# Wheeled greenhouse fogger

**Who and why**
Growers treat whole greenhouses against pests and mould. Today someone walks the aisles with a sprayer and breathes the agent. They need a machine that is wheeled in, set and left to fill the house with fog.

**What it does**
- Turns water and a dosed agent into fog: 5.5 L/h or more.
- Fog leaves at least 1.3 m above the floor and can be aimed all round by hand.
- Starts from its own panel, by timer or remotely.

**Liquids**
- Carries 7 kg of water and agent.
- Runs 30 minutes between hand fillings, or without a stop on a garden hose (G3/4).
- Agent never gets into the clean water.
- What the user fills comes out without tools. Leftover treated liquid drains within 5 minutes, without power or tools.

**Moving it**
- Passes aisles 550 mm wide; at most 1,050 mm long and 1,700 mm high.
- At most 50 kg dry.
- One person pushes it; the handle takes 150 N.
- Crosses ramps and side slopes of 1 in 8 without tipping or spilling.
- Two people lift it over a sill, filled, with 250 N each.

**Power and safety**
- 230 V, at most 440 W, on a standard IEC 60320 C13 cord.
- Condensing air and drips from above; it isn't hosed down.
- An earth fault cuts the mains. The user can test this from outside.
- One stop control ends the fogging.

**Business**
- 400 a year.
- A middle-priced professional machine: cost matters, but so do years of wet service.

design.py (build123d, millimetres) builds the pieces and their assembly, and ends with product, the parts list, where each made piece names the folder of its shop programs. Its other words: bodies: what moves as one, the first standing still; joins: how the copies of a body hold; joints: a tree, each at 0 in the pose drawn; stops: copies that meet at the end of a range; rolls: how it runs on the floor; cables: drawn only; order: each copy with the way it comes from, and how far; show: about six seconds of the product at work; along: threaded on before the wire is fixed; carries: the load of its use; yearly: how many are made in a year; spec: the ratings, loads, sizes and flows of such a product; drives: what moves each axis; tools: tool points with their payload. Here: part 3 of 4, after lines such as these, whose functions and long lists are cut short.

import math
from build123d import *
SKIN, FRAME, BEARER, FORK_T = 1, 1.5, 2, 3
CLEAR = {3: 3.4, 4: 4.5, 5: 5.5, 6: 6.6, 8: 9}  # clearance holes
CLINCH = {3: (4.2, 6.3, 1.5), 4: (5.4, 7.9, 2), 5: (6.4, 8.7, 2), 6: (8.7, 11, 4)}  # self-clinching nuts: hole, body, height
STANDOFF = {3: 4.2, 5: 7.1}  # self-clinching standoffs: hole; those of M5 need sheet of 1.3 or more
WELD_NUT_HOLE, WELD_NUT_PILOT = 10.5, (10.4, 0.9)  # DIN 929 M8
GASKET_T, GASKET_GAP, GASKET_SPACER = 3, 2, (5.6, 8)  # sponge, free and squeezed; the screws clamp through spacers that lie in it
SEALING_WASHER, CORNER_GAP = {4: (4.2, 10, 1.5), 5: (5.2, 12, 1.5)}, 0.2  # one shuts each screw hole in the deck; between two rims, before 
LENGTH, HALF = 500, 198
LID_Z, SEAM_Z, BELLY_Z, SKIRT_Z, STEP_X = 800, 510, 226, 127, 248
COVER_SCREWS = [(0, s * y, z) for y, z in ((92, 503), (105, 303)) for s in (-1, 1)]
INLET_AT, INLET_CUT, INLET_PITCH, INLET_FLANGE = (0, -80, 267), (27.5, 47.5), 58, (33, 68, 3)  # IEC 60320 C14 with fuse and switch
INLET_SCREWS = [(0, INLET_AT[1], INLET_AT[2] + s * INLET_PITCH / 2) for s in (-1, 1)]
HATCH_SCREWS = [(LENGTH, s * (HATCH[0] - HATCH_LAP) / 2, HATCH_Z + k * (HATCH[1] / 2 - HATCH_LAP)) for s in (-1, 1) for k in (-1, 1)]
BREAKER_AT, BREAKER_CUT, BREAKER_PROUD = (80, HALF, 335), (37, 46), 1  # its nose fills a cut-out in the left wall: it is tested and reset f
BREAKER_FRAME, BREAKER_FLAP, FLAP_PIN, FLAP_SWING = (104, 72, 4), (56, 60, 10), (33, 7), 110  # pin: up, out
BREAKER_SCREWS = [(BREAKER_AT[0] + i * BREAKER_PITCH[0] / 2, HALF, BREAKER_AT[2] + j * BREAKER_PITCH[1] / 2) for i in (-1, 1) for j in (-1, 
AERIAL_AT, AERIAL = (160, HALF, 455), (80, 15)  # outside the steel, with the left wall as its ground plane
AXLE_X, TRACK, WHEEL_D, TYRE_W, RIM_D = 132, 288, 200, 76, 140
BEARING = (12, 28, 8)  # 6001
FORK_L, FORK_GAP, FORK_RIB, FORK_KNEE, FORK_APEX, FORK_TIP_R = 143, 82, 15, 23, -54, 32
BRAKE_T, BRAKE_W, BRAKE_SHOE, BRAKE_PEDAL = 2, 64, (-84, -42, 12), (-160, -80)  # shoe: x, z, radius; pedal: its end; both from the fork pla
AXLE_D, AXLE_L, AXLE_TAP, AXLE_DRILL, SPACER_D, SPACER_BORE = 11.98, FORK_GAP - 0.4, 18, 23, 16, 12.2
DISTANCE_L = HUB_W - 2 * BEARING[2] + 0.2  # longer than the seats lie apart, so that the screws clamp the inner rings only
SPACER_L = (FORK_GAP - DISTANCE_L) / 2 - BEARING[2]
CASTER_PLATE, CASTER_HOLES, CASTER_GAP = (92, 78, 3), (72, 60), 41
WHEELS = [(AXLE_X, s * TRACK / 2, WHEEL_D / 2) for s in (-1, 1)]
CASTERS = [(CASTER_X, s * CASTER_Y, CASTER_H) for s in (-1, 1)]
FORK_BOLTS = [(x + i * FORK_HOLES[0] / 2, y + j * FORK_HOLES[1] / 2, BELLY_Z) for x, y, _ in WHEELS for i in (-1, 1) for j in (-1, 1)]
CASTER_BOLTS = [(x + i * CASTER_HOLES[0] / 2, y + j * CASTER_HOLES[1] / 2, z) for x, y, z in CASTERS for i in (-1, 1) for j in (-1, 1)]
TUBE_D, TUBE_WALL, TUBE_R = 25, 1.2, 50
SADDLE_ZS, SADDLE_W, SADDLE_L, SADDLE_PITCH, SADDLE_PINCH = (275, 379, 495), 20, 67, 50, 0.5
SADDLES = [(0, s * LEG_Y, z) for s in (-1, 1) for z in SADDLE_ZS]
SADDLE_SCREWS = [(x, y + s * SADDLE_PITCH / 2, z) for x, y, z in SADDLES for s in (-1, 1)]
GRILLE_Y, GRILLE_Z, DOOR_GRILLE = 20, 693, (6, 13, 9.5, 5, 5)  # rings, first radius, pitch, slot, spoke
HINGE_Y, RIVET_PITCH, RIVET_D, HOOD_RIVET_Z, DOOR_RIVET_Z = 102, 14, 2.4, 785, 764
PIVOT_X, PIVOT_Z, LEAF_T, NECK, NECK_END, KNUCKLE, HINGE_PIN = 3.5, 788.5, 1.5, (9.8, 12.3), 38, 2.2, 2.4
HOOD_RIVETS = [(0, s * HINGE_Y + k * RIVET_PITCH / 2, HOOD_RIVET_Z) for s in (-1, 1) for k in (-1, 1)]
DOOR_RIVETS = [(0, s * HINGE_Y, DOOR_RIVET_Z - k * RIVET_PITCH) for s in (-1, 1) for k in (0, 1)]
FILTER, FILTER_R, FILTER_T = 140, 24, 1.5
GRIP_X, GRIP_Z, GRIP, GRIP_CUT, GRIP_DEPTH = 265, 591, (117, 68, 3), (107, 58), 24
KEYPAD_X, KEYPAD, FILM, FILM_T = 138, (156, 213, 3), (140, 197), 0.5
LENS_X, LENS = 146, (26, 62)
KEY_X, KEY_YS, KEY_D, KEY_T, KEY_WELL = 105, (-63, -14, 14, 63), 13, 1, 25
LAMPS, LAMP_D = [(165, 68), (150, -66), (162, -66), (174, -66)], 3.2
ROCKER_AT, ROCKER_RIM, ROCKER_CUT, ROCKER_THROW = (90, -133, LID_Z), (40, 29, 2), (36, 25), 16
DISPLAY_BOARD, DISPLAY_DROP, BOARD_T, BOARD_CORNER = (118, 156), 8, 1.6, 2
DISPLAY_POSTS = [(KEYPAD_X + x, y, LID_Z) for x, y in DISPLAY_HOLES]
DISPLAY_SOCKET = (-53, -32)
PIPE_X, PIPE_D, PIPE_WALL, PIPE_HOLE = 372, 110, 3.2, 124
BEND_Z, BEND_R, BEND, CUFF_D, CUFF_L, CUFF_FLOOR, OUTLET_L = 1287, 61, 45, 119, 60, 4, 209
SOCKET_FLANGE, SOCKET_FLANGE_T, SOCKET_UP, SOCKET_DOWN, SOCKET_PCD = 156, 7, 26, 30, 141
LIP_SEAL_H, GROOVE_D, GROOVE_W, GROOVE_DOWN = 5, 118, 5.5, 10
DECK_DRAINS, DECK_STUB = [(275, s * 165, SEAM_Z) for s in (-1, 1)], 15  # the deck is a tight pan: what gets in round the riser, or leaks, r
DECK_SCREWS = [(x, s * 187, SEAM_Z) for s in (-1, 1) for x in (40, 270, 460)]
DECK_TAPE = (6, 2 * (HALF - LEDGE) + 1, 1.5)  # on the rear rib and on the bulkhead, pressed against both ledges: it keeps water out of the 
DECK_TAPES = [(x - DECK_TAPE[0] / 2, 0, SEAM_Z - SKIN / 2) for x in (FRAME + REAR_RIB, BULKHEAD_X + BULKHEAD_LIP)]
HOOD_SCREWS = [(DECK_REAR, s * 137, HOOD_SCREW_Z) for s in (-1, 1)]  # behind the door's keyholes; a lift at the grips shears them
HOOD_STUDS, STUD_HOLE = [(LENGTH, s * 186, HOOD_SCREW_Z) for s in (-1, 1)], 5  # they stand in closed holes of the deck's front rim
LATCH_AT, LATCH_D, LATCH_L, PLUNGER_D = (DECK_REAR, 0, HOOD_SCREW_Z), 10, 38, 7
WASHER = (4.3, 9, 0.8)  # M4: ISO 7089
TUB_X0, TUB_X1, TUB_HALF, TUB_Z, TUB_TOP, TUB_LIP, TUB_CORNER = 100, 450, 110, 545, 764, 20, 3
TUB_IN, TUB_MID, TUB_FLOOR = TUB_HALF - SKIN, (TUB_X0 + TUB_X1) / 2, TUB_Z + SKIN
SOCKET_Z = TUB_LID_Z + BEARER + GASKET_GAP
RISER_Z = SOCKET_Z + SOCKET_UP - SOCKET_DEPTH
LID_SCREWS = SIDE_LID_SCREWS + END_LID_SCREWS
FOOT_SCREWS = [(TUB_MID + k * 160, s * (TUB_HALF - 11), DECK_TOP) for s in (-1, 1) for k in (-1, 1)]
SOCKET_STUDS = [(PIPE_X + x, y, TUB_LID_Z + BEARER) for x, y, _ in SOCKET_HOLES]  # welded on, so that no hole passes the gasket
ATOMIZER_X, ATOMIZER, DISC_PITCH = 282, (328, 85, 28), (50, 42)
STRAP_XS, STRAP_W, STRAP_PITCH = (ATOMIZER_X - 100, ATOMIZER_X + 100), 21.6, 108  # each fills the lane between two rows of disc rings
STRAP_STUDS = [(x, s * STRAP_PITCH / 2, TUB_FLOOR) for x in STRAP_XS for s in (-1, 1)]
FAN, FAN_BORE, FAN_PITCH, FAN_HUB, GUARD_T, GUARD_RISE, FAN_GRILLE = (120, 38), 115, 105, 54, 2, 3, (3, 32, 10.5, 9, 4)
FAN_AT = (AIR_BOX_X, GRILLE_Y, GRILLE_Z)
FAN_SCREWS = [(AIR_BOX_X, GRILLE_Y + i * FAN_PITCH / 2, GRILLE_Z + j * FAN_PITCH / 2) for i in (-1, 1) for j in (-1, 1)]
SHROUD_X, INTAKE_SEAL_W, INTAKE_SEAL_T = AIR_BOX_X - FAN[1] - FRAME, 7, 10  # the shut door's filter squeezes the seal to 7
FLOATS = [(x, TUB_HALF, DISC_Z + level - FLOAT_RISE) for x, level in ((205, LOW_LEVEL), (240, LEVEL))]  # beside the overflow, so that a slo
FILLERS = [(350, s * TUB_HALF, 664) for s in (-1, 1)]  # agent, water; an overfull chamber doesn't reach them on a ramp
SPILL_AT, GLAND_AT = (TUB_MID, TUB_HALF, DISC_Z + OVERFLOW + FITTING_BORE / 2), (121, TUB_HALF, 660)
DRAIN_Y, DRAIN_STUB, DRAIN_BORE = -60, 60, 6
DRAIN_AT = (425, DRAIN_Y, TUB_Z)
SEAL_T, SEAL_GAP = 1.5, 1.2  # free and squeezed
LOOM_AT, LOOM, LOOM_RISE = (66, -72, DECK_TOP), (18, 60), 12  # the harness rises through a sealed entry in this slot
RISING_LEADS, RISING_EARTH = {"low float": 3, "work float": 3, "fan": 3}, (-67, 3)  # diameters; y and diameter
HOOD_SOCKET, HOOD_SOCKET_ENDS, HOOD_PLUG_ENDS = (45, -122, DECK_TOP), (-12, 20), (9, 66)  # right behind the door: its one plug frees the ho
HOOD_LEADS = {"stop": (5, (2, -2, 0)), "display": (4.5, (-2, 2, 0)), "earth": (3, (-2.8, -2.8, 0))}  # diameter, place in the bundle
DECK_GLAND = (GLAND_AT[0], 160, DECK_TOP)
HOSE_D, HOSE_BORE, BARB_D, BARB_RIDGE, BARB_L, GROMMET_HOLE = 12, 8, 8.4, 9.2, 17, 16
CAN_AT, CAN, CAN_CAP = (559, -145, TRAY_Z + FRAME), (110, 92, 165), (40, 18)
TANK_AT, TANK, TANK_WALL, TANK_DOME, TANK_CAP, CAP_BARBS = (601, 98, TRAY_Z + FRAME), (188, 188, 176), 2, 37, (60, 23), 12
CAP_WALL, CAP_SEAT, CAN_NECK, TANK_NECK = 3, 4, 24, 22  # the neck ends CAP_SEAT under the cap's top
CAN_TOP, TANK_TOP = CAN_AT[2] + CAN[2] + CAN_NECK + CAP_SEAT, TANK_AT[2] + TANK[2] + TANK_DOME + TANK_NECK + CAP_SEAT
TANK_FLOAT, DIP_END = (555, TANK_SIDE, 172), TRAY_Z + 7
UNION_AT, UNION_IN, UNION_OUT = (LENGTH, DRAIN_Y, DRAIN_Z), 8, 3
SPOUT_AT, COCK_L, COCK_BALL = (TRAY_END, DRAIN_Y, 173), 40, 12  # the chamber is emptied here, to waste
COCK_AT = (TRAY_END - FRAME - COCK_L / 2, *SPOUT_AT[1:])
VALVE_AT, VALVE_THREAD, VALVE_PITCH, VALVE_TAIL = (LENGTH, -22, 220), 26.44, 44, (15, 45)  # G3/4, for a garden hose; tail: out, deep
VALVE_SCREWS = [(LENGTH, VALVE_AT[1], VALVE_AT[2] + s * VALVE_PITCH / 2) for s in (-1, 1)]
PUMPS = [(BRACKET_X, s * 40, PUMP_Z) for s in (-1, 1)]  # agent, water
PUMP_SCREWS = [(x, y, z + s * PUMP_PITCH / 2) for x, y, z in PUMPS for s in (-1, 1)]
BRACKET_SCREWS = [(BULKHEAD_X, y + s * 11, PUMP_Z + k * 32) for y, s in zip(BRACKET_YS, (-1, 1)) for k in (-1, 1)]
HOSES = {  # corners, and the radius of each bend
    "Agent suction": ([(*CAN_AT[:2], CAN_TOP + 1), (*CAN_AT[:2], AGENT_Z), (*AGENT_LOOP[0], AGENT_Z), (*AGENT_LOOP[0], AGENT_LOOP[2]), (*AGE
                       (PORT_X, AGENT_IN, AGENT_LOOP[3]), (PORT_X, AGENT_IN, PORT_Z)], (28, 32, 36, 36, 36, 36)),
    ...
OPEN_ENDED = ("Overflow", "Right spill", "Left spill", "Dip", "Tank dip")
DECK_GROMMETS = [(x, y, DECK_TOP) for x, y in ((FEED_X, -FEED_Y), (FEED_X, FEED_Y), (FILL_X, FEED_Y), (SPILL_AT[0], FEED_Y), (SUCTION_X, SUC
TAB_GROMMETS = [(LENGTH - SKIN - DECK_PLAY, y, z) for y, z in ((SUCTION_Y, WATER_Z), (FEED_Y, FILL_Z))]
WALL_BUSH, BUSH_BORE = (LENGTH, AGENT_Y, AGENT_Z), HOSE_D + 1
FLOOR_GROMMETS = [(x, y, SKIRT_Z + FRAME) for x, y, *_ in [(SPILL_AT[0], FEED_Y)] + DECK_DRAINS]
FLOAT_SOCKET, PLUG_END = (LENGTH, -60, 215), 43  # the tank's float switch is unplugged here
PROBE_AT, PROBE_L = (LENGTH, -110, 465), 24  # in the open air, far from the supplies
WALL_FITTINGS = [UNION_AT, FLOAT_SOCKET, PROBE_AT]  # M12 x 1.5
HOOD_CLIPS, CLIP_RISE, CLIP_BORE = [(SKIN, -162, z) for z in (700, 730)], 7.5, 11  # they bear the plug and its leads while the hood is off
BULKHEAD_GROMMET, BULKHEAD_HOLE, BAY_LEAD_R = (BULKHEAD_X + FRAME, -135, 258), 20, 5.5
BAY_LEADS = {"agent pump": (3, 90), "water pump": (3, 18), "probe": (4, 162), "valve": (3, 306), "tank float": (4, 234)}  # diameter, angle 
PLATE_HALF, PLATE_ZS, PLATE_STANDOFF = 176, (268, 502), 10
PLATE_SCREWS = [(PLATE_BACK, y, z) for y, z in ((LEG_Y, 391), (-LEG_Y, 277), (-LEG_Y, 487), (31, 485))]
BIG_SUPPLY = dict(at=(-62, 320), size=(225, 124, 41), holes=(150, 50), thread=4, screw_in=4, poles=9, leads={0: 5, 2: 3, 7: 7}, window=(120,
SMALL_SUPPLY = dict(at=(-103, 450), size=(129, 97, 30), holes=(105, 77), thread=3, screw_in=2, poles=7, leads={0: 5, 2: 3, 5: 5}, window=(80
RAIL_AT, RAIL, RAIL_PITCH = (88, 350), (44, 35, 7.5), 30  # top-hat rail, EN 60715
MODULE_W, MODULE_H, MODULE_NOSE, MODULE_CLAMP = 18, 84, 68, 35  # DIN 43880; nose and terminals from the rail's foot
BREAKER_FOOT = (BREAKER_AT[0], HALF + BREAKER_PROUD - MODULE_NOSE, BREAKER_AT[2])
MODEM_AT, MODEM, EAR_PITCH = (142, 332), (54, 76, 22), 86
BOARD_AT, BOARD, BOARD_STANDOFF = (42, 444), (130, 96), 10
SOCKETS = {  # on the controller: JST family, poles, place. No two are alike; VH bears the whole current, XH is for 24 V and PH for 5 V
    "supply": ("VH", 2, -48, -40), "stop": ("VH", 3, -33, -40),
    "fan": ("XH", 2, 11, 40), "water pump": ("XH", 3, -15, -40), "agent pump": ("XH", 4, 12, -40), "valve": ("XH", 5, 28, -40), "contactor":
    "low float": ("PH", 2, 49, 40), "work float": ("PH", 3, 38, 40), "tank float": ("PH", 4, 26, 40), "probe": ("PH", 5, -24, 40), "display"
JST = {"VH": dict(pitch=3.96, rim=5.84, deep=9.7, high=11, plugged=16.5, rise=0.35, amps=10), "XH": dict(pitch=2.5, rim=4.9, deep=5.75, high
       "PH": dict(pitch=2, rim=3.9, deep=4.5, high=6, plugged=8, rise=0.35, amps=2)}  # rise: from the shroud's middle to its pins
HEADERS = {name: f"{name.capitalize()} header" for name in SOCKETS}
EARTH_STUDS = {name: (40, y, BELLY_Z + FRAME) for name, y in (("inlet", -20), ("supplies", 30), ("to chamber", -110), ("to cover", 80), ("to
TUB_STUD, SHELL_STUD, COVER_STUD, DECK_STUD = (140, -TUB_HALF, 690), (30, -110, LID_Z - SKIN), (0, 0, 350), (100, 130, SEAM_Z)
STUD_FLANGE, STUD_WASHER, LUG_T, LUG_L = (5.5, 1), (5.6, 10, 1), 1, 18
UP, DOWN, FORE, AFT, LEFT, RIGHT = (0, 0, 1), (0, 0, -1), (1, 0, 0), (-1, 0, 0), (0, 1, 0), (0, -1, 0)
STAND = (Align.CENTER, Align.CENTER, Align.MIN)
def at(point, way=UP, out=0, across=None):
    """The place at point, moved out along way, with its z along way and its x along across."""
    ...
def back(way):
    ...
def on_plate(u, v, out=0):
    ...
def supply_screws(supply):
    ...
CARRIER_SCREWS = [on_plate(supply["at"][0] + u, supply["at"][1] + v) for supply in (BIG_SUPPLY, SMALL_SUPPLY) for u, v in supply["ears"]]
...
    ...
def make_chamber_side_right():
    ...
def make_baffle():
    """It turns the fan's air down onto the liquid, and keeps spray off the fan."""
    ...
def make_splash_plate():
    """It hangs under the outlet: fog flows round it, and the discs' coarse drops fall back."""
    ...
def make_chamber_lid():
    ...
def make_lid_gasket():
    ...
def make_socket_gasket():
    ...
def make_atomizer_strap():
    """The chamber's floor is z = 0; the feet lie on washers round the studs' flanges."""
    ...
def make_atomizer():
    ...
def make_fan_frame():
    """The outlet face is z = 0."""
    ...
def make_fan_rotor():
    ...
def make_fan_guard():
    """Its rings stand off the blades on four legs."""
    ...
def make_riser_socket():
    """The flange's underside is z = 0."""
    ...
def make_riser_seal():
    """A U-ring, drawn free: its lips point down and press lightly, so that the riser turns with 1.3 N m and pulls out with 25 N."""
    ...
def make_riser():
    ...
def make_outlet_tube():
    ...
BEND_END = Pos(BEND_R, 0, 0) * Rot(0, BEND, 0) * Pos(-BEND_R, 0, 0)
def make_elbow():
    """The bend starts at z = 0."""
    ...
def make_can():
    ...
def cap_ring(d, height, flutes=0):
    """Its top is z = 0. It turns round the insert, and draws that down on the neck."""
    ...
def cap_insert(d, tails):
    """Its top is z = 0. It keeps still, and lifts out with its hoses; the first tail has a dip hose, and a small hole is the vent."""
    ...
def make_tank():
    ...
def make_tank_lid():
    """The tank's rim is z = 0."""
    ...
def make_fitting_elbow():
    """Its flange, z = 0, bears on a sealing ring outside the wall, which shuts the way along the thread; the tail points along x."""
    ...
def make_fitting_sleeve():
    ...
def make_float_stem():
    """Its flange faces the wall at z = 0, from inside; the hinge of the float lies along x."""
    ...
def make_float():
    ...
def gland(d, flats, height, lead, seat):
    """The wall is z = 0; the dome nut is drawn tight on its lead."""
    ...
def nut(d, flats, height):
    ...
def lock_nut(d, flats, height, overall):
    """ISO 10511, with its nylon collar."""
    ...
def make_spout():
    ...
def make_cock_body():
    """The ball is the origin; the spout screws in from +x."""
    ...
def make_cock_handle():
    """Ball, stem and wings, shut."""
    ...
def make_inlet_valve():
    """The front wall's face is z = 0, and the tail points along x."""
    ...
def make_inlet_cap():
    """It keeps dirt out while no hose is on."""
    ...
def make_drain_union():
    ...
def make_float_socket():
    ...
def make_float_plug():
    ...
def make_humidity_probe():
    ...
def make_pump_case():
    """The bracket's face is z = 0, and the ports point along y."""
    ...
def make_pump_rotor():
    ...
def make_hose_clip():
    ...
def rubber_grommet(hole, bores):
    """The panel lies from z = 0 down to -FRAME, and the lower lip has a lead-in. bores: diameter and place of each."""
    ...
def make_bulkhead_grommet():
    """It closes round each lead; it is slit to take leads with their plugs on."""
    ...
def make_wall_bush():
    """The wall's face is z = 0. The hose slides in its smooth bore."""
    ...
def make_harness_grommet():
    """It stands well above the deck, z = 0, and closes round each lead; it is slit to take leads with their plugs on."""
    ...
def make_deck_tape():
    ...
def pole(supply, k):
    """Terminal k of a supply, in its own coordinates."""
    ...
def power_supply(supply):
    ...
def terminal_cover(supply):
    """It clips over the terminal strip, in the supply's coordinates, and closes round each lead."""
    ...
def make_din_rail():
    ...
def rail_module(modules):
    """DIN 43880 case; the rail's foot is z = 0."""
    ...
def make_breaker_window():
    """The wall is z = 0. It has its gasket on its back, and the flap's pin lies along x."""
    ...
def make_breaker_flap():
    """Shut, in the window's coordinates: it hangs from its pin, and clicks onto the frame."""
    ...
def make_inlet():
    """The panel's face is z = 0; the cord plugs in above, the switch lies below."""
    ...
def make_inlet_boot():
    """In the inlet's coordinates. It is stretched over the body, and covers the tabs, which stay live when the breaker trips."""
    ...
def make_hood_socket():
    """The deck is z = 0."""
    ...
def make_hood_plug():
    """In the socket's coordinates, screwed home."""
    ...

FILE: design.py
def make_modem():
    width, length, height = MODEM
    with BuildPart() as case:
        with BuildSketch():
            RectangleRounded(width, length, 3)
        extrude(amount=height)
        Box(12, length + 20, 1.5, align=STAND)
        with Locations((-width / 2, 0, height / 2)):
            with GridLocations(1, 5, 1, 5):
                Box(3, 2, height / 2, mode=Mode.SUBTRACT)
        holes([(0, s * EAR_PITCH / 2, 0) for s in (-1, 1)], CLEAR[3], UP)
    return case.part


def make_aerial():
    """The wall is z = 0; the lead leaves by the hollow stud."""
    d, height = AERIAL
    with BuildPart() as puck:
        Cylinder(d / 2, height, align=STAND)
        fillet(puck.edges().group_by(Axis.Z)[-1], height * 2 / 3)
        turned((0, 0), (6, 0), (6, 0.7 - UNION_IN), (5.3, -UNION_IN), (0, -UNION_IN))
    return puck.part


def make_cable_clip():
    """The leads run along x."""
    with BuildPart() as clip:
        Box(20, 20, 1.5, align=STAND)
        Box(8, CLIP_BORE + 3, CLIP_RISE + CLIP_BORE / 2 + 1.5, align=STAND)
        holes([(0, 0, CLIP_RISE)], CLIP_BORE, FORE)
        block(-5, 5, 0, CLIP_BORE, CLIP_RISE - 1, CLIP_RISE + 1, Mode.SUBTRACT)
    return clip.part


def make_lug():
    with BuildPart() as lug:
        Cylinder(4.25, LUG_T, align=STAND)
        block(0, 9, -2, 2, 0, LUG_T)
        with Locations(at((7.8, 0, 2), FORE)):
            Cylinder(2.4, LUG_L - 7.8, align=STAND)
        Hole(2.15)
    return lug.part


# ---- Fasteners
BUTTON_HEAD = {3: (5.7, 1.65, 2), 4: (7.6, 2.2, 2.5), 5: (9.5, 2.75, 3), 6: (10.5, 3.3, 4), 8: (14, 4.4, 5)}  # ISO 7380: head, height, key


def button_screw(d, length):
    head, height, key = BUTTON_HEAD[d]
    with BuildPart() as screw:
        with BuildSketch(Plane.XZ):
            with BuildLine():
                Polyline((0.65 * key, height), (0, height), (0, -length), (0.4 * d, -length), (d / 2, 0.1 * d - length), (d / 2, 0), (head / 2, 0), (head / 2, 0.15 * height))
                RadiusArc((head / 2, 0.15 * height), (0.65 * key, height), -0.6 * head)
            make_face()
        revolve(axis=Axis.Z)
        hexagon(key, 0.35 * height, height, Mode.SUBTRACT)
    return screw.part


def make_hexagon_bolt(length):
    with BuildPart() as bolt:
        hexagon(13, 0, 5.3)
        turned((0, -length), (3.4, -length), (4, 0.6 - length), (4, 0), (0, 0))
    return bolt.part


def make_countersunk_screw(length):
    with BuildPart() as screw:
        turned((0, -length), (1.5, -length), (1.5, -1.86), (3.35, 0), (0, 0))
        hexagon(2, -1.1, 2, Mode.SUBTRACT)
    return screw.part


def clinch_nut(d):
    shank, body, height = CLINCH[d]
    with BuildPart() as part:
        turned((d / 2, -0.9), (shank / 2, -0.9), (shank / 2, 0), (body / 2, 0), (body / 2, height), (d / 2, height))
    return part.part


def make_clinch_stud():
    with BuildPart() as stud:
        turned((0, 0), (2, 0), (2, 7.5), (1.55, 8), (0, 8))
    return stud.part


def weld_stud(length):
    with BuildPart() as stud:
        turned((0, 0), (STUD_FLANGE[0] / 2, 0), (STUD_FLANGE[0] / 2, STUD_FLANGE[1]), (2, STUD_FLANGE[1]), (2, length - 0.4), (1.6, length), (0, length))
    return stud.part


def make_weld_nut():
    pilot, height = WELD_NUT_PILOT
    with BuildPart() as part:
        add(nut(8, 14, 6.5))
        turned((4, 0), (pilot / 2, 0), (pilot / 2, -height), (4, -height))
    return part.part


def make_thumb_screw():
    with BuildPart() as screw:
        turned((0, -8), (1.6, -8), (2, -7.6), (2, 0), (4, 0), (4, 6), (8, 6), (8, 9.5), (0, 9.5))
    return screw.part


# ---- Places that several pieces share
FITTINGS = [(FILLERS[0], RIGHT), (FILLERS[1], LEFT), (SPILL_AT, LEFT)]  # place, way out
GLANDS = [(GLAND_AT, LEFT, SKIN), (DECK_GLAND, UP, FRAME)]  # place, way out, wall
FLOAT_SWITCHES = [(FLOATS[0], RIGHT, SKIN), (FLOATS[1], RIGHT, SKIN), (TANK_FLOAT, LEFT, TANK_WALL)]  # place, way in, wall
EARTHS = {**{name: (p, UP, RIGHT) for name, p in EARTH_STUDS.items()},  # place, way of the stud, way of the lug
          "chamber": (TUB_STUD, RIGHT, AFT), "hood": (SHELL_STUD, DOWN, RIGHT), "cover": (COVER_STUD, FORE, UP), "deck": (DECK_STUD, DOWN, AFT)}
HOSE_ENDS = [(name, end) for name in HOSES for end in ("from", "to") if end == "from" or name not in OPEN_ENDED]  # each has a clip
ROCKER_PIVOT = (ROCKER_AT[0], ROCKER_AT[1], LID_Z)
INLET_PIVOT = (-1.5, INLET_AT[1], INLET_AT[2] - 14)
DISPLAY_Z = LID_Z - DISPLAY_DROP - BOARD_T


def socket_place(name):
    _, _, u, v = SOCKETS[name]
    return on_plate(BOARD_AT[0] + u, BOARD_AT[1] + v, BOARD_FACE)


def clip_place(name, end):
    a, b = HOSES[name][0][:2] if end == "from" else HOSES[name][0][:-3:-1]
    return at(a, tuple((Vector(b) - Vector(a)).normalized()), 4)


if __name__ == "__main__":
    def put(piece, points, way=UP, out=0, across=None):
        return [at(p, way, out, across) * piece for p in points]

    screw3, screw4, short_screw4, screw5 = button_screw(3, 6), button_screw(4, 8), button_screw(4, 6), button_screw(5, 8)
    lock_nut4, gasket_spacer = lock_nut(4, 7, 3.2, 5), ring(*GASKET_SPACER, GASKET_GAP)
    clinch3, clinch4, clinch5, weld_nut, nut4 = clinch_nut(3), clinch_nut(4), clinch_nut(5), make_weld_nut(), nut(4, 7, 3.2)
    cheek, wheel_spacer, axle_screw, stud, grip, lug = make_fork_cheek(), make_wheel_spacer(), button_screw(8, 16), weld_stud(10), make_grip(), make_lug()
    inner_ring, outer_ring = ring(BEARING[0], 17.1, BEARING[2]), ring(17.2, BEARING[1], BEARING[2])
    elbow, sleeve, seal12, seal16, nut12, nut16 = make_fitting_elbow(), make_fitting_sleeve(), ring(12, 19, SEAL_T), ring(16, 22, SEAL_T), nut(12, 18, 5), nut(16, 22, 5)
    stem, bob, clip, cable_clip, rivet, washer = make_float_stem(), make_float(), make_hose_clip(), make_cable_clip(), make_blind_rivet(), ring(*STUD_WASHER)
    grommet, cable_gland = rubber_grommet(GROMMET_HOLE, [(HOSE_D, (0, 0, 0))]), gland(16, 19, 23, 7, SEAL_GAP)
    hinges = [(PIVOT_X, s * HINGE_Y, PIVOT_Z) for s in (-1, 1)]
    caster_axles = [Vector(p) + Vector(CASTER_AXLE) for p in CASTERS]
    fork_bolt = make_hexagon_bolt(16)
    keys = [(KEY_X, y, LID_Z) for y in KEY_YS]
    hose = lambda name: bent_tube(*HOSES[name], HOSE_D, HOSE_BORE)
    plugged = lambda name: at(socket_place(name), AFT) * header(name)
    assembly = Compound(children=[
        Location() * make_chassis(),  # Chassis-1
        Location() * make_side_panel_right(),  # Side panel right-1
        Location() * make_side_panel_left(),  # Side panel left-1
        Location() * make_rear_panel(),  # Rear panel-1
        at((FRAME, 0, SEAM_Z - SKIN - BEARER)) * make_rear_rib(),  # Rear rib-1
        Location() * make_front_panel(),  # Front panel-1
        Location() * make_bulkhead(),  # Bulkhead-1
        Location() * make_tray(),  # Tray-1
        Location() * make_axle_bearer(),  # Axle bearer-1
        Location() * make_caster_bearer(),  # Caster bearer-1
        *put(weld_nut, FORK_BOLTS, UP, FRAME + BEARER),  # Fork nut

        *put(weld_nut, CASTER_BOLTS, UP, BEARER),  # Caster nut
        *put(clinch5, DECK_SCREWS, DOWN, SKIN),  # Deck nut
        *put(clinch3, COVER_SCREWS, FORE, FRAME),  # Cover nut
        *put(clinch_nut(6), SADDLE_SCREWS, FORE, FRAME),  # Saddle nut
        *put(clinch3, HATCH_SCREWS, AFT, FRAME),  # Hatch nut
        *put(clinch5, BRACKET_SCREWS, AFT),  # Bracket nut
        *put(ring(5, STANDOFF[5], PLATE_STANDOFF), PLATE_SCREWS, AFT, -PLATE_STANDOFF),  # Plate standoff
        Location() * make_rear_cover(),  # Rear cover-1
        *put(screw3, COVER_SCREWS, AFT, SKIN),  # Cover screw
        Location() * make_pump_hatch(),  # Pump hatch-1
        *put(screw3, HATCH_SCREWS, FORE, SKIN),  # Hatch screw
        at(SPOUT_AT, FORE) * make_spout(),  # Tray spout-1
        at(COCK_AT) * make_cock_body(),  # Drain valve-1
        at(COCK_AT) * make_cock_handle(),  # Drain handle-1
        *put(make_fork_plate(), [(x, y, BELLY_Z - FORK_T) for x, y, _ in WHEELS]),  # Fork plate
        *[at((x, y + s * FORK_GAP / 2, z), across=(s, 0, 0)) * cheek for x, y, z in WHEELS for s in (-1, 1)],  # Fork cheek
        *put(make_wheel_brake(), [(x, y, BELLY_Z - FORK_T) for x, y, _ in WHEELS]),  # Wheel brake
        *[at(p, DOWN, FORK_T + (BRAKE_T if p[0] < AXLE_X else 0)) * fork_bolt for p in FORK_BOLTS],  # Fork bolt
        *put(make_tyre(), WHEELS, LEFT),  # Tyre
        *put(make_wheel_hub(), WHEELS, LEFT),  # Wheel hub
        *[at(p, way, DISTANCE_L / 2) * outer_ring for p in WHEELS for way in (RIGHT, LEFT)],  # Bearing outer ring
        *[at(p, way, DISTANCE_L / 2) * inner_ring for p in WHEELS for way in (RIGHT, LEFT)],  # Bearing inner ring
        *put(make_distance_tube(), WHEELS, LEFT, -DISTANCE_L / 2),  # Distance tube
        *[at(p, way, FORK_GAP / 2 - SPACER_L) * wheel_spacer for p in WHEELS for way in (RIGHT, LEFT)],  # Wheel spacer
        *put(make_axle(), WHEELS, LEFT),  # Axle
        *[at(p, way, FORK_GAP / 2 + FORK_T) * axle_screw for p in WHEELS for way in (RIGHT, LEFT)],  # Axle screw
        *put(make_caster_plate(), CASTERS),  # Caster plate
        *put(make_caster_fork(), CASTERS),  # Caster fork
        *put(make_caster_wheel(), caster_axles, LEFT),  # Caster wheel
        *put(make_caster_tread(), caster_axles, LEFT),  # Caster tread
        *put(make_hexagon_bolt(16), CASTER_BOLTS, DOWN, CASTER_PLATE[2]),  # Caster bolt
        Location() * make_handle(),  # Handle-1
        *put(make_tube_plug(), [HANDLE_WAY[0], HANDLE_WAY[-1]]),  # Tube plug
        *put(make_saddle(), SADDLES, across=LEFT),  # Saddle
        *put(button_screw(6, 10), SADDLE_SCREWS, AFT, FRAME + SADDLE_PINCH),  # Saddle screw
        at(INLET_AT, AFT) * make_inlet(),  # Mains inlet-1
        at(INLET_PIVOT, AFT, across=DOWN) * rocker(13.5, 20, 4.5),  # Inlet rocker-1
        *put(make_countersunk_screw(10), INLET_SCREWS, AFT, INLET_FLANGE[2]),  # Inlet screw
        *put(clinch3, INLET_SCREWS, FORE, FRAME),  # Inlet nut
        at(INLET_AT, AFT) * make_inlet_boot(),  # Inlet boot-1
        Location() * make_breaker_bracket(),  # Breaker bracket-1
        *put(clinch3, BREAKER_SCREWS, RIGHT, 2 * SKIN),  # Breaker nut
        at(BREAKER_FOOT, LEFT, across=AFT) * rail_module(2),  # Breaker-1
        at(BREAKER_AT, LEFT, across=AFT) * make_breaker_window(),  # Breaker window-1
        at(BREAKER_AT, LEFT, across=AFT) * make_breaker_flap(),  # Breaker flap-1
        *put(button_screw(3, 10), BREAKER_SCREWS, LEFT, BREAKER_FRAME[2]),  # Breaker screw
        Location() * make_gear_plate(),  # Gear plate-1
        *put(screw5, PLATE_SCREWS, AFT, FRAME),  # Plate screw
        at(on_plate(*BIG_SUPPLY["at"]), AFT) * make_atomizer_supply_carrier(),  # Atomizer supply carrier-1
        at(on_plate(*BIG_SUPPLY["at"]), AFT, BEARER) * power_supply(BIG_SUPPLY),  # Atomizer supply-1
        at(on_plate(*BIG_SUPPLY["at"]), AFT, BEARER) * terminal_cover(BIG_SUPPLY),  # Atomizer supply cover-1
        *put(short_screw4, supply_screws(BIG_SUPPLY), FORE),  # Atomizer supply screw
        at(on_plate(*SMALL_SUPPLY["at"]), AFT) * make_control_supply_carrier(),  # Control supply carrier-1
        at(on_plate(*SMALL_SUPPLY["at"]), AFT, BEARER) * power_supply(SMALL_SUPPLY),  # Control supply-1
        at(on_plate(*SMALL_SUPPLY["at"]), AFT, BEARER) * terminal_cover(SMALL_SUPPLY),  # Control supply cover-1
        *put(button_screw(3, 4), supply_screws(SMALL_SUPPLY), FORE),  # Control supply screw
        *put(clinch4, CARRIER_SCREWS, FORE, FRAME),  # Carrier nut
        *put(short_screw4, CARRIER_SCREWS, AFT, BEARER),  # Carrier screw
        at(on_plate(*RAIL_AT), AFT) * make_din_rail(),  # DIN rail-1
        *put(clinch4, RAIL_SCREWS, FORE, FRAME),  # Rail nut
        *put(short_screw4, RAIL_SCREWS, AFT, 1),  # Rail screw
        at(on_plate(*RAIL_AT), AFT) * rail_module(1),  # Contactor-1
        *put(ring(3, STANDOFF[3], BOARD_STANDOFF), BOARD_POSTS, AFT, -FRAME),  # Controller standoff
        at(on_plate(*BOARD_AT, BOARD_STANDOFF - FRAME), AFT) * make_controller_board(),  # Controller board-1
        *put(screw3, BOARD_POSTS, AFT, BOARD_FACE),  # Controller screw
        plugged("supply"),  # Supply header-1
        plugged("stop"),  # Stop header-1
        plugged("fan"),  # Fan header-1
        plugged("water pump"),  # Water pump header-1
        plugged("agent pump"),  # Agent pump header-1
        plugged("valve"),  # Valve header-1
        plugged("contactor"),  # Contactor header-1
        plugged("modem"),  # Modem header-1
        plugged("low float"),  # Low float header-1
        plugged("work float"),  # Work float header-1
        plugged("tank float"),  # Tank float header-1
        plugged("probe"),  # Probe header-1
        plugged("display"),  # Display header-1
        at(on_plate(*MODEM_AT), AFT) * make_modem(),  # Modem-1
        *put(clinch3, EAR_SCREWS, FORE, FRAME),  # Ear nut
        *put(screw3, EAR_SCREWS, AFT, 1.5),  # Ear screw
        at(AERIAL_AT, LEFT) * make_aerial(),  # Aerial-1
        *[at(p, way) * stud for p, way, _ in EARTHS.values()],  # Earth stud
        *[at(p, way) * washer for p, way, _ in EARTHS.values()],  # Earth washer
        *[at(p, way, STUD_FLANGE[1], wire) * lug for p, way, wire in EARTHS.values()],  # Earth lug
        *[at(p, way, STUD_FLANGE[1] + LUG_T) * nut4 for p, way, _ in EARTHS.values()],  # Earth nut
        Location() * make_pump_bracket(),  # Pump bracket-1
        *put(screw5, BRACKET_SCREWS, FORE, 2 * FRAME),  # Bracket screw
        *put(clinch4, PUMP_SCREWS, AFT, FRAME),  # Pump nut
        *put(make_pump_case(), PUMPS, FORE, across=LEFT),  # Pump
        *put(make_pump_rotor(), PUMPS, FORE, across=LEFT),  # Pump rotor
        *put(screw4, PUMP_SCREWS, FORE, 3),  # Pump screw
        at(WALL_BUSH, FORE) * make_wall_bush(),  # Wall bush-1
        *put(grommet, FLOOR_GROMMETS),  # Floor grommet
        at(BULKHEAD_GROMMET, FORE) * make_bulkhead_grommet(),  # Bulkhead grommet-1
        at(VALVE_AT, FORE, across=LEFT) * make_inlet_valve(),  # Inlet valve-1
        at(VALVE_AT, FORE) * make_inlet_cap(),  # Inlet cap-1
        *put(screw4, VALVE_SCREWS, FORE),  # Valve screw
        at(UNION_AT, FORE) * make_drain_union(),  # Drain union-1
        at(FLOAT_SOCKET, FORE) * make_float_socket(),  # Float socket-1
        at(FLOAT_SOCKET, FORE) * make_float_plug(),  # Float plug-1
        at(PROBE_AT, FORE) * make_humidity_probe(),  # Humidity probe-1
        *put(nut12, WALL_FITTINGS, AFT, FRAME) + put(nut12, [AERIAL_AT], RIGHT, SKIN),  # Wall nut
        *put(make_deck_tape(), DECK_TAPES),  # Deck tape
        Location() * make_deck(),  # Deck-1
        *put(weld_tail(DECK_STUB), DECK_DRAINS),  # Deck stub
        *put(ring(*SEALING_WASHER[5]), DECK_SCREWS, UP, FRAME),  # Deck washer
        *put(screw5, DECK_SCREWS, UP, FRAME + SEALING_WASHER[5][2]),  # Deck screw
        *put(grommet, DECK_GROMMETS) + put(grommet, TAB_GROMMETS, FORE),  # Deck grommet
        at(LOOM_AT) * make_harness_grommet(),  # Harness grommet-1
        at(LATCH_AT, AFT) * make_door_latch(),  # Door latch-1
        at(LATCH_AT, AFT) * make_latch_plunger(),  # Latch plunger-1
        *put(cable_clip, HOOD_CLIPS, FORE, across=UP),  # Cable clip
        at(HOOD_SOCKET) * make_hood_socket(),  # Hood socket-1
        at(HOOD_SOCKET, UP, (SEAL_GAP - SEAL_T) / 2) * ring(20, 26, SEAL_T),  # Hood socket seal-1
        at(HOOD_SOCKET, DOWN, FRAME) * nut(20, 26, 6),  # Hood socket nut-1
        at(HOOD_SOCKET) * make_hood_plug(),  # Hood plug-1
        Location() * make_chamber_trough(),  # Chamber trough-1
        Location() * make_chamber_side_right(),  # Chamber side right-1
        Location() * make_chamber_side_left(),  # Chamber side left-1
        Location() * make_air_box(),  # Air box-1
        at(DRAIN_AT) * weld_tail(DRAIN_STUB),  # Drain stub-1
        *put(clinch4, FOOT_SCREWS, UP, SKIN),  # Foot nut
        *put(ring(*SEALING_WASHER[4]), FOOT_SCREWS, DOWN, FRAME),  # Foot washer
        *put(screw4, FOOT_SCREWS, DOWN, FRAME + SEALING_WASHER[4][2]),  # Foot screw
        *put(clinch4, LID_SCREWS, DOWN, SKIN),  # Lid nut
        at((TUB_MID, 0, TUB_TOP + (GASKET_GAP - GASKET_T) / 2)) * make_lid_gasket(),  # Lid gasket-1
        *put(gasket_spacer, LID_SCREWS),  # Lid spacer
        Location() * make_chamber_lid(),  # Chamber lid-1
        Location() * make_baffle(),  # Baffle-1
        Location() * make_splash_plate(),  # Splash plate-1
        *put(make_thumb_screw(), LID_SCREWS, UP, GASKET_GAP + BEARER),  # Lid screw
        at((ATOMIZER_X, 0, TUB_FLOOR)) * make_atomizer(),  # Atomizer-1
        *put(stud, STRAP_STUDS),  # Strap stud
        *put(washer, STRAP_STUDS),  # Strap washer
        *put(make_atomizer_strap(), [(x, 0, TUB_FLOOR) for x in STRAP_XS]),  # Atomizer strap
        *put(lock_nut4, STRAP_STUDS, UP, STUD_FLANGE[1] + SKIN),  # Strap nut
        at(FAN_AT, AFT) * make_fan_frame(),  # Fan frame-1
        at(FAN_AT, AFT) * make_fan_rotor(),  # Fan rotor-1
        at(FAN_AT, AFT, FAN[1]) * make_fan_shroud(),  # Fan shroud-1
        at(((SKIN + FILTER_T + SHROUD_X - INTAKE_SEAL_T) / 2, GRILLE_Y, GRILLE_Z), FORE) * make_intake_seal(),  # Intake seal-1
        at(FAN_AT, AFT, FAN[1] + FRAME) * make_fan_guard(),  # Fan guard-1
        *put(clinch4, FAN_SCREWS, FORE, SKIN),  # Fan nut
        *put(button_screw(4, 45), FAN_SCREWS, AFT, FAN[1] + FRAME + GUARD_T),  # Fan screw
        *[at(p, way) * cable_gland for p, way, _ in GLANDS],  # Cable gland
        *[at(p, way, (SEAL_GAP - SEAL_T) / 2) * seal16 for p, way, _ in GLANDS],  # Gland seal
        *[at(p, back(way), wall) * nut16 for p, way, wall in GLANDS],  # Gland nut
        *[at(p, way, SEAL_GAP, DOWN) * elbow for p, way in FITTINGS],  # Fitting elbow
        *[at(p, back(way), SKIN + SEAL_GAP) * sleeve for p, way in FITTINGS],  # Fitting sleeve
        *[at(p, back(way), SKIN + (SEAL_GAP - SEAL_T) / 2) * seal12 for p, way in FITTINGS] + [at(p, way, (SEAL_GAP - SEAL_T) / 2) * seal12 for p, way in FITTINGS],  # Fitting seal
        *[at(p, way, wall + SEAL_GAP, (-way[1], 0, 0)) * stem for p, way, wall in FLOAT_SWITCHES],  # Float switch
        *[at(p, way, wall + SEAL_GAP, (-way[1], 0, 0)) * bob for p, way, wall in FLOAT_SWITCHES],  # Float
        *[at(p, way, wall + (SEAL_GAP - SEAL_T) / 2) * seal16 for p, way, wall in FLOAT_SWITCHES],  # Float seal
        *[at(p, back(way)) * nut16 for p, way, _ in FLOAT_SWITCHES],  # Float nut
        at((PIPE_X, 0, SOCKET_Z - (GASKET_GAP + GASKET_T) / 2)) * make_socket_gasket(),  # Socket gasket-1
        at((PIPE_X, 0, SOCKET_Z)) * make_riser_socket(),  # Riser socket-1
        *put(weld_stud(16), SOCKET_STUDS),  # Socket stud
        *put(gasket_spacer, SOCKET_STUDS),  # Socket spacer
        *put(ring(*WASHER), SOCKET_STUDS, UP, GASKET_GAP + SOCKET_FLANGE_T),  # Socket washer
        *put(lock_nut4, SOCKET_STUDS, UP, GASKET_GAP + SOCKET_FLANGE_T + WASHER[2]),  # Socket nut
        at((PIPE_X, 0, SOCKET_Z + SOCKET_UP - GROOVE_DOWN)) * make_riser_seal(),  # Riser lip seal-1
        at((PIPE_X, 0, RISER_Z)) * make_riser(),  # Riser-1
        at((PIPE_X, 0, BEND_Z)) * make_elbow(),  # Elbow-1
        at((PIPE_X, 0, BEND_Z)) * BEND_END * Pos(0, 0, CUFF_FLOOR) * make_outlet_tube(),  # Outlet tube-1
        at(CAN_AT) * make_can(),  # Agent can-1
        at((*CAN_AT[:2], CAN_TOP)) * cap_ring(*CAN_CAP),  # Can cap-1
        at((*CAN_AT[:2], CAN_TOP)) * cap_insert(CAN_CAP[0], [0]),  # Can insert-1
        at(TANK_AT) * make_tank(),  # Water tank-1
        at(TANK_AT, UP, TANK[2]) * make_tank_lid(),  # Tank lid-1
        at((*TANK_AT[:2], TANK_TOP)) * cap_ring(*TANK_CAP, flutes=12),  # Tank cap-1
        at((*TANK_AT[:2], TANK_TOP)) * cap_insert(TANK_CAP[0], [CAP_BARBS, -CAP_BARBS]),  # Tank insert-1
        Location() * hose("Agent suction"),  # Agent suction hose-1
        Location() * hose("Water suction"),  # Water suction hose-1
        Location() * hose("Agent feed"),  # Agent feed hose-1
        Location() * hose("Water feed"),  # Water feed hose-1
        Location() * hose("Fill"),  # Fill hose-1
        Location() * hose("Drain"),  # Drain hose-1
        Location() * hose("Waste"),  # Waste hose-1
        Location() * hose("Overflow"),  # Overflow hose-1
        Location() * hose("Right spill"),  # Right spill hose-1
        Location() * hose("Left spill"),  # Left spill hose-1
        Location() * hose("Dip"),  # Dip hose-1
        Location() * hose("Tank dip"),  # Tank dip hose-1
        *[clip_place(name, end) * clip for name, end in HOSE_ENDS],  # Hose clip
        Location() * make_hood_shell(),  # Hood shell-1
        Location() * make_hood_rear(),  # Hood rear-1
        Location() * make_hood_front(),  # Hood front-1
        Location() * make_hood_lug_right(),  # Hood lug right-1
        Location() * make_hood_lug_left(),  # Hood lug left-1
        *put(clinch5, HOOD_SCREWS, FORE, 2 * FRAME),  # Hood nut
        *put(screw5, HOOD_SCREWS, AFT),  # Hood screw
        *put(make_clinch_stud(), HOOD_STUDS, AFT),  # Hood stud
        *[at((GRIP_X, s * HALF, GRIP_Z), (0, s, 0), across=(-s, 0, 0)) * grip for s in (-1, 1)],  # Grip
        Location() * make_door(),  # Door-1
        *put(make_hinge_base(), hinges),  # Hinge base
        *put(make_hinge_leaf(), hinges),  # Hinge leaf
        *put(rivet, HOOD_RIVETS, AFT),  # Base rivet
        *put(rivet, DOOR_RIVETS, AFT),  # Leaf rivet
        at((SKIN, GRILLE_Y, GRILLE_Z), FORE) * make_mesh_frame(),  # Mesh frame-1
        at((SKIN, GRILLE_Y, GRILLE_Z), FORE, FILTER_T) * make_intake_mesh(),  # Intake mesh-1
        at((KEYPAD_X, 0, LID_Z)) * make_keypad_plate(),  # Keypad plate-1
        at((KEYPAD_X, 0, LID_Z + KEYPAD[2])) * make_keypad_film(),  # Keypad film-1
        at((LENS_X, 0, LID_Z + FILM_T)) * make_display_lens(),  # Display lens-1
        *put(make_key(), keys, UP, KEYPAD[2] + FILM_T),  # Key
        *put(make_light_pipe(), [(x, y, LID_Z) for x, y in LAMPS], UP, KEYPAD[2] + FILM_T),  # Light pipe
        *put(ring(3, STANDOFF[3], DISPLAY_DROP), DISPLAY_POSTS, DOWN),  # Display standoff
        at((KEYPAD_X, 0, DISPLAY_Z)) * make_display_board(),  # Display board-1
        *put(screw3, DISPLAY_POSTS, DOWN, DISPLAY_DROP + BOARD_T),  # Display screw
        *put(make_tact_switch(), keys, UP, -DISPLAY_DROP),  # Key switch
        at((KEYPAD_X + DISPLAY_SOCKET[0], DISPLAY_SOCKET[1], DISPLAY_Z), DOWN, across=RIGHT) * make_display_socket(),  # Display socket-1
        at(ROCKER_AT) * make_rocker_housing(),  # Stop switch-1
        at(ROCKER_PIVOT) * rocker(29, 20, 10),  # Stop rocker-1
    ])


# ---- The product
WHITE, BLACK = "#f0f0f0 paint", "black plastic"


def made(name, material, finish, **more):
    return {name: {"folder": name.lower().replace(" ", "_"), "material": material, "finish": finish, **more}}


def bought(names, what, material=None, finish=None, grams=None, **more):
    facts = {k: v for k, v in dict(bought=what, material=material, finish=finish, grams=grams, **more).items() if v is not None}
    return {name: facts for name in names.split(", ")}


def thread(male, d, pitch, z0, z1, x=0, y=0):
    return {"male": male, "d": d, "pitch": pitch, "from": [x, y, z0], "to": [x, y, z1]}


def base_threads(supply):
    (a, b), d = supply["holes"], supply["thread"]
    return [thread(False, d, {3: 0.5, 4: 0.7}[d], 0, supply["screw_in"] + 1.5, i * a / 2, j * b / 2) for i in (-1, 1) for j in (-1, 1)]


def hose_length(name):
    points = [p for p, _ in rounded_way(*HOSES[name])]
    return round(sum((b - a).length for a, b in zip(points, points[1:])), -1)


def each(name, places, first=1):
    return [f"{name}-{first + k}" for k in range(places if isinstance(places, int) else len(places))]


def join(copies, to, how):
    return [[copy, to, how] for copy in ([copies] if isinstance(copies, str) else copies)]


def step(copies, way=None, travel=20, **more):
    return {"put": [copies] if isinstance(copies, str) else copies, **({"from": list(way), "travel": travel} if way else {}), **more}


def group(name, *steps):
    return {"group": name, "steps": list(steps)}


def hinge(name, on, point, axis, **more):
    return {"name": name, "type": "hinge", "on": on, "moves": name, "at": list(point), "axis": list(axis), **more}


def cable(d, finish, *corners):
    """A lead on the frame, bent at its corners to three and a half diameters."""
    stations = rounded_way(corners, [3.5 * d] * (len(corners) - 2))
    return {"d": d, "finish": finish, "through": [["frame", [round(v, 2) for v in p], [round(v, 3) for v in way]] for p, way in stations]}


def plug(name, *corners):
    """A way that starts at a socket of the controller and runs straight back from it."""
    x, y, z = socket_place(name)
    return (x - JST[SOCKETS[name][0]]["plugged"], y, z), *corners


def risen(name, z, *corners):
    """A lead from a socket's plug, up through its own hole in the harness grommet."""
    _, y, low = socket_place(name)
    return cable(RISING_LEADS[name], LEAD, *plug(name, (LOOM_AT[0], y, low), (LOOM_AT[0], y, z), *corners))


def terminal(supply, k, out=0):
    u, v, w = pole(supply, k)
    return on_plate(supply["at"][0] + u, supply["at"][1] + v, BEARER + w + out)


def lug_end(name, out=0):
    point, way, wire = EARTHS[name]
    return tuple(Vector(point) + Vector(way) * (STUD_FLANGE[1] + 2) + Vector(wire) * (LUG_L + out))

def contactor_end(u, side, out=0):
    """A terminal of the contactor, u to the right of its middle, above (1) or below (-1)."""
    return on_plate(RAIL_AT[0] + u, RAIL_AT[1] + side * (MODULE_H / 2 + out), MODULE_CLAMP)


def breaker_end(side, out=0):
    """The breaker's line terminals above (1), or its load terminals below (-1)."""
    x, y, z = BREAKER_FOOT
    return x, y + MODULE_CLAMP, z + side * (MODULE_H / 2 + out)


def under_hood_socket(name, *corners):
    """The end of a way that rises into the hood's socket."""
    x, y, z = Vector(HOOD_SOCKET) + Vector(HOOD_LEADS[name][1])
    return *corners, (x, y, z - 48), (x, y, z + HOOD_SOCKET_ENDS[0])


def hood_lead(name, finish, *corners):
    """A lead from the hood's plug, in a slack bow and up through both clips."""
    d, place = HOOD_LEADS[name]
    top, low, high = Vector(HOOD_SOCKET) + Vector(0, 0, HOOD_PLUG_ENDS[1]), *(Vector(p) + Vector(CLIP_RISE, 0, 0) for p in HOOD_CLIPS)
    bundle = (top, top + Vector(0, 0, 35), low - Vector(0, 0, 25), high + Vector(0, 0, 24))
    return cable(d, finish, *[tuple(p + Vector(place)) for p in bundle], *corners)


def to_pump_bay(name, x, out, *corners):
    """A lead from a socket's plug, down at x and through its own hole in the bulkhead's grommet. Beyond, it dips in a drip loop."""
    d, turn = BAY_LEADS[name]
    _, y, z = Vector(BULKHEAD_GROMMET) + Vector(0, BAY_LEAD_R, 0).rotate(Axis.X, turn)
    return cable(d, LEAD, *plug(name, (x, *socket_place(name)[1:]), (x, y, 340), (x, y, z), (out, y, z), *corners))


WALL_THREAD = thread(True, 12, 1.5, 0, -UNION_IN)
CAN_THREAD, TANK_THREAD = CAN_CAP[0] - 2 * CAP_WALL, TANK_CAP[0] - 2 * CAP_WALL
BIG_SUPPLY_NAME = "enclosed power supply 48 V 600 W, 12.5 A, 225 x 124 x 41, with finger-safe terminal cover"
SMALL_SUPPLY_NAME = "enclosed power supply 24 V 108 W, 4.5 A, 129 x 97 x 30, with finger-safe terminal cover"
WINDOW_NAME, PUMP_NAME = "hinged window for two DIN modules, with gasket and snap catch, IP65", "peristaltic pump with sealed gear motor, IP54, 24 V 10 W, 300 rpm, 300 mL/min"
PIECES = {
    **made("Chassis", "steel DC01", WHITE), **made("Side panel right", "steel DC01", WHITE), **made("Side panel left", "steel DC01", WHITE),
    **made("Rear panel", "steel DC01", WHITE), **made("Front panel", "steel DC01", WHITE), **made("Bulkhead", "steel DC01", WHITE), **made("Tray", "steel DC01", WHITE),
    **made("Axle bearer", "mild steel S235", WHITE), **made("Caster bearer", "mild steel S235", WHITE), **made("Fork plate", "mild steel S235", WHITE), **made("Fork cheek", "mild steel S235", WHITE),
    **made("Rear rib", "mild steel S235", WHITE), **made("Rear cover", "steel DC01", WHITE), **made("Pump hatch", "steel DC01", WHITE), **made("Deck", "steel DC01", WHITE),
    **made("Hood shell", "steel DC01", WHITE), **made("Hood rear", "steel DC01", WHITE), **made("Hood front", "steel DC01", WHITE), **made("Door", "steel DC01", WHITE),
    **made("Hood lug right", "steel DC01", WHITE), **made("Hood lug left", "steel DC01", WHITE), **made("Fan shroud", "galvanised steel DX51D", "zinc steel"),
    **made("Gear plate", "galvanised steel DX51D", "zinc steel"), **made("Pump bracket", "galvanised steel DX51D", "zinc steel"), **made("Breaker bracket", "galvanised steel DX51D", "zinc steel"),
    **made("Atomizer supply carrier", "galvanised steel DX51D", "zinc steel"), **made("Control supply carrier", "galvanised steel DX51D", "zinc steel"),
    **made("Axle", "stainless steel 303", "stainless steel", threads=[thread(False, 8, 1.25, s * AXLE_L / 2, s * (AXLE_L / 2 - AXLE_TAP)) for s in (-1, 1)]),
    **made("Wheel spacer", "stainless steel 303", "stainless steel"), **made("Distance tube", "stainless steel 303", "stainless steel"),
    **made("Handle", "stainless steel 304", "stainless steel"), **made("Saddle", "stainless steel 304", "stainless steel"),
    **made("Chamber trough", "stainless steel 316", "stainless steel"), **made("Chamber side right", "stainless steel 316", "stainless steel"), **made("Chamber side left", "stainless steel 316", "stainless steel"),
    **made("Chamber lid", "stainless steel 316", "stainless steel"), **made("Baffle", "stainless steel 316", "stainless steel"), **made("Atomizer strap", "stainless steel 316", "stainless steel"),
    **made("Air box", "stainless steel 316", "stainless steel"), **made("Splash plate", "stainless steel 316", "stainless steel"),
    **made("Intake seal", "foam", "black rubber"),  # soft polyurethane foam
    **made("Lid gasket", "foam", "black rubber"), **made("Socket gasket", "foam", "black rubber"),  # closed-cell FKM sponge
    **made("Riser socket", "PVC", "#202020 plastic"), **made("Riser", "PVC", "#f6f6f6 plastic"), **made("Outlet tube", "PVC", "#f6f6f6 plastic"),
    **made("Keypad plate", "acrylic", "#141414 plastic"), **made("Keypad film", "rubber EPDM", "#2c2c2e rubber"), **made("Display lens", "acrylic", "#1d4f7c plastic"), **made("Key", "acrylic", "#9a9a9a plastic"),
    **made("Controller board", "FR4", "green plastic"), **made("Display board", "FR4", "green plastic"),
    **bought("Fork nut, Caster nut", "hexagon weld nut M8, DIN 929", "mild steel S235", "steel", 5.5, threads=[thread(False, 8, 1.25, 0, 6.5)]),
    **bought("Cover nut, Hatch nut, Ear nut, Inlet nut, Breaker nut", "CLINCH M3"), **bought("Deck nut, Bracket nut, Hood nut", "CLINCH M5"), **bought("Saddle nut", "CLINCH M6"),
    **bought("Rail nut, Carrier nut, Pump nut", "CLINCH M4"), **bought("Hood stud", "STUD M4x8"),
    **bought("Foot nut, Lid nut, Fan nut", "CLINCH M4", "stainless steel 316", "stainless steel"),
    **bought("Plate standoff", f"STANDOFF M5x{PLATE_STANDOFF}"), **bought("Controller standoff", f"STANDOFF M3x{BOARD_STANDOFF}"), **bought("Display standoff", f"STANDOFF M3x{DISPLAY_DROP}"),
    # The screws of axles, forks, casters, saddles, fan, pumps and supplies have a locking patch, which their names don't say
    **{name: facts for names, size in (
        ("Control supply screw", "ISO7380 M3x4"), ("Cover screw, Hatch screw, Controller screw, Ear screw, Display screw", "ISO7380 M3x6"),
        ("Breaker screw", "ISO7380 M3x10"), ("Atomizer supply screw, Carrier screw, Rail screw", "ISO7380 M4x6"), ("Pump screw, Valve screw, Foot screw", "ISO7380 M4x8"), ("Fan screw", "ISO7380 M4x45"),
        ("Plate screw, Bracket screw, Deck screw, Hood screw", "ISO7380 M5x8"), ("Saddle screw", "ISO7380 M6x10"), ("Axle screw", "ISO7380 M8x16"), ("Fork bolt, Caster bolt", "ISO4017 M8x16"),
        ("Inlet screw", "ISO10642 M3x10"), ("Strap nut, Socket nut", "ISO10511 M4"), ("Earth nut", "ISO4032 M4"), ("Socket washer", "ISO7089 M4"),
    ) for name, facts in bought(names, size, "stainless steel 316", "stainless steel").items()},
    **bought("Earth stud, Strap stud", "weld stud M4 x 10, ISO 13918 PT, stainless", "stainless steel 316", "stainless steel", 1, threads=[thread(True, 4, 0.7, 2, 10)]),
    **bought("Socket stud", "weld stud M4 x 16, ISO 13918 PT, stainless", "stainless steel 316", "stainless steel", 1.4, threads=[thread(True, 4, 0.7, 2, 16)]),
    **bought("Lid screw", "knurled thumb screw M4 x 8, with collar, head 16 x 9.5", "stainless steel 316", "stainless steel", 8.4, threads=[thread(True, 4, 0.7, 0, -8)]),
    **bought("Lid spacer, Socket spacer", "spacer ring 5.6 x 8 x 2, stainless", "stainless steel 316", "stainless steel", 0.4),
    **bought("Earth washer, Strap washer", "serrated contact washer 5.6 x 10 x 1, stainless", "stainless steel 316", "stainless steel", 0.4),
    **{name: facts for names, d, grams in (("Foot washer", 4, 0.5), ("Deck washer", 5, 0.7))
       for name, facts in bought(names, "sealing washer {} x {} x {}, stainless with a bonded EPDM face".format(*SEALING_WASHER[d]), "stainless steel 316", "stainless steel", grams).items()},
    **bought("Base rivet, Leaf rivet", "closed-end blind rivet 2.4 x 6, sealed, aluminium", "aluminium 5052-H32", "#b4b4b4 paint", 0.2, set=True),
    **bought("Tray spout", "hose barb fitting M10x1, hose 6 mm, straight, stainless", "stainless steel 316", "stainless steel", 9, threads=[thread(True, 10, 1, 0, -8)]),
    **bought("Tyre", "solid rubber wheel 200 x 76 on a ribbed nylon hub, 120 kg", "rubber NR", "#2a2a2a rubber", 950),
    **bought("Wheel hub", "solid rubber wheel 200 x 76 on a ribbed nylon hub, 120 kg", "PA6-GF30", "#161616 plastic", 330),
    **bought("Wheel brake", "foot brake for a fixed wheel 200, with locking pedal and tread shoe, bolted under the fork's plate, zinc-plated", "zinc steel", "zinc steel", 250),
    **bought("Bearing outer ring, Bearing inner ring", "BEARING 6001"),
    **{name: facts for part, material, finish, grams in (("plate", "zinc steel", "zinc steel", 230), ("fork", "zinc steel", "#7d7a74 paint", 270), ("wheel", "PA6", "#6a6a6a plastic", 110), ("tread", "TPU", "#262626 rubber", 90))
       for name, facts in bought(f"Caster {part}", "swivel castor, top plate 92 x 78, wheel 100 x 36 polyurethane, 123 high, 100 kg", material, finish, grams).items()},
    **bought("Tube plug", f"ribbed end plug for tube {TUBE_D} x {TUBE_WALL}", "LDPE", "#a0a0a0 plastic", 2),
    **bought("Grip", "snap-in recessed pull handle 117 x 68", "ABS", "#1c1c1c plastic", 38),
    **bought("Hinge base, Hinge leaf", "concealed torque hinge, goose-neck, 135 degrees, friction 0.55 N m, stainless", "stainless steel 304", "stainless steel", 7),
    **bought("Door latch, Latch plunger", "snap-in magnetic push latch, push to open, 10 x 38, holds 12 N", "acetal (POM)", BLACK, 3),
    **bought("Deck tape", f"self-adhesive sponge tape {DECK_TAPE[0]} x {DECK_TAPE[2]}, {DECK_TAPE[1]} long", "foam", "black rubber", 0.6),
    **bought("Mesh frame", "intake filter 140 x 140, black stainless mesh on a flexible magnet", "ferrite magnet in rubber", BLACK, 25),
    **bought("Intake mesh", "intake filter 140 x 140, black stainless mesh on a flexible magnet", "stainless steel 304", "#0c0c0c paint", 10),
    **bought("Mains inlet", "IEC appliance inlet C14 with slow fuse 6.3 A and lit two-pole switch, 10 A 250 V, screwed at top and bottom", "PA6 V0", "#1c1c1c plastic", 28),
    **bought("Inlet rocker", "IEC appliance inlet C14 with slow fuse 6.3 A and lit two-pole switch, 10 A 250 V, screwed at top and bottom", "PC", "#e01814 plastic", 2),
    **bought("Inlet boot", "insulating boot for an IEC inlet with switch, flame-retardant", "TPE", "black rubber", 11, flexible=True),
    **bought("Stop switch", "splash-proof lit rocker switch 40 x 29, latching, 16 A, lamp 24 V", "PA6 V0", "#1c1c1c plastic", 14),
    **bought("Stop rocker", "splash-proof lit rocker switch 40 x 29, latching, 16 A, lamp 24 V", "PC", "#f01814 plastic", 4),
    **bought("Atomizer supply", BIG_SUPPLY_NAME, "aluminium", "aluminium", 980, threads=base_threads(BIG_SUPPLY)), **bought("Atomizer supply cover", BIG_SUPPLY_NAME, "PC V0", "clear", 4),
    **bought("Control supply", SMALL_SUPPLY_NAME, "aluminium", "aluminium", 340, threads=base_threads(SMALL_SUPPLY)), **bought("Control supply cover", SMALL_SUPPLY_NAME, "PC V0", "clear", 3),
    **bought("DIN rail", f"top-hat rail 35 x 7.5, EN 60715, {RAIL[0]} long", "galvanised steel DX51D", "zinc steel", 15),
    **bought("Breaker", "residual-current circuit breaker with overcurrent trip, 2-pole, 230 V 6 A, 30 mA", "PA6 V0", "light grey plastic", 190),
    **bought("Breaker window", WINDOW_NAME, "PC V0", "light grey plastic", 28), **bought("Breaker flap", WINDOW_NAME, "PC V0", "clear", 10),
    **bought("Contactor", "modular contactor, 2-pole, 230 V 25 A, coil 24 V DC 2 W", "PA6 V0", "light grey plastic", 130),
    **{name: facts for socket, (family, poles, _, _) in SOCKETS.items()
       for name, facts in bought(HEADERS[socket], f"JST {family} connector, {poles}-pole, {JST[family]['amps']} A, shrouded, top entry, with its keyed plug", "PA6 V0", "white plastic", round(poles * JST[family]["pitch"] ** 2 / 25, 1)).items()},
    **bought("Hood socket", "M23 panel connector, 11 poles and a leading earth, keyed, 7.5 A, IP67, M20 x 1.5", "zinc", "nickel", 40,
             threads=[thread(True, 20, 1.5, SEAL_GAP, HOOD_SOCKET_ENDS[0]), thread(True, 23, 1, HOOD_PLUG_ENDS[0] - 2, HOOD_SOCKET_ENDS[1])]),
    **bought("Hood plug", "M23 cable connector, 11 poles and a leading earth, keyed, 7.5 A, IP67, with a gland for three leads", "zinc", "nickel", 70, threads=[thread(False, 23, 1, HOOD_PLUG_ENDS[0], HOOD_SOCKET_ENDS[1])]),
    **bought("Hood socket seal", "flat sealing ring 20 x 26 x 1.5, FKM", "rubber FKM", "black rubber", 0.6),
    **bought("Hood socket nut", "locknut M20 x 1.5", "PA6", "light grey plastic", 2, threads=[thread(False, 20, 1.5, 0, 6)]),
    **bought("Display socket", "JST XH connector, 6-pole, 3 A, side entry, with its keyed plug", "PA6 V0", "white plastic", 1.5),
    **bought("Key switch", "tactile switch 6 x 6 x 11, 3.5 N", "PA6", BLACK, 0.4),
    **bought("Light pipe", "light pipe 3 x 9", "PC", "#58b070 plastic", 0.1),
    **bought("Earth lug", "uninsulated crimp ring lug M4 for one or two earth wires of 1.5 mm2", "copper", "tin", 0.8),
    **bought("Modem", "cellular modem, LTE Cat 1, 5 V TTL serial port, 24 V 3 W", "aluminium", "dark grey paint", 130),
    **bought("Aerial", "LTE puck antenna for metal panels, 698 to 2700 MHz, 80 x 15, M12 stud, with its gasket, IP67", "ASA", "white plastic", 60, threads=[WALL_THREAD]),
    **bought("Humidity probe", "humidity and temperature sensor, I2C, 5 V, M12 panel probe with a slotted filter cap", "PC", "white plastic", 8, threads=[WALL_THREAD]),
    **bought("Atomizer", "ultrasonic atomizer, 12 discs 1.7 MHz, 45 V 315 W, 6.5 L/h, IP68, with dry-run and thermal cut-out, 328 x 85 x 28", "stainless steel 304", "stainless steel", 1900),
    **bought("Fan frame", "axial fan 120 x 120 x 38 with brushless motor, IP68, 24 V 36 W, 6400 rpm, 380 m3/h, 360 Pa", "PBT-GF30", BLACK, 200),
    **bought("Fan rotor", "axial fan 120 x 120 x 38 with brushless motor, IP68, 24 V 36 W, 6400 rpm, 380 m3/h, 360 Pa", "PBT-GF30", "dark grey plastic", 125),
    **bought("Fan guard", "wire finger guard 120", "stainless steel 304", "stainless steel", 40),
    **bought("Pump", PUMP_NAME, "PP", "#2a5fa8 plastic", 260),
    **bought("Pump rotor", PUMP_NAME, "acetal (POM)", "white plastic", 20),
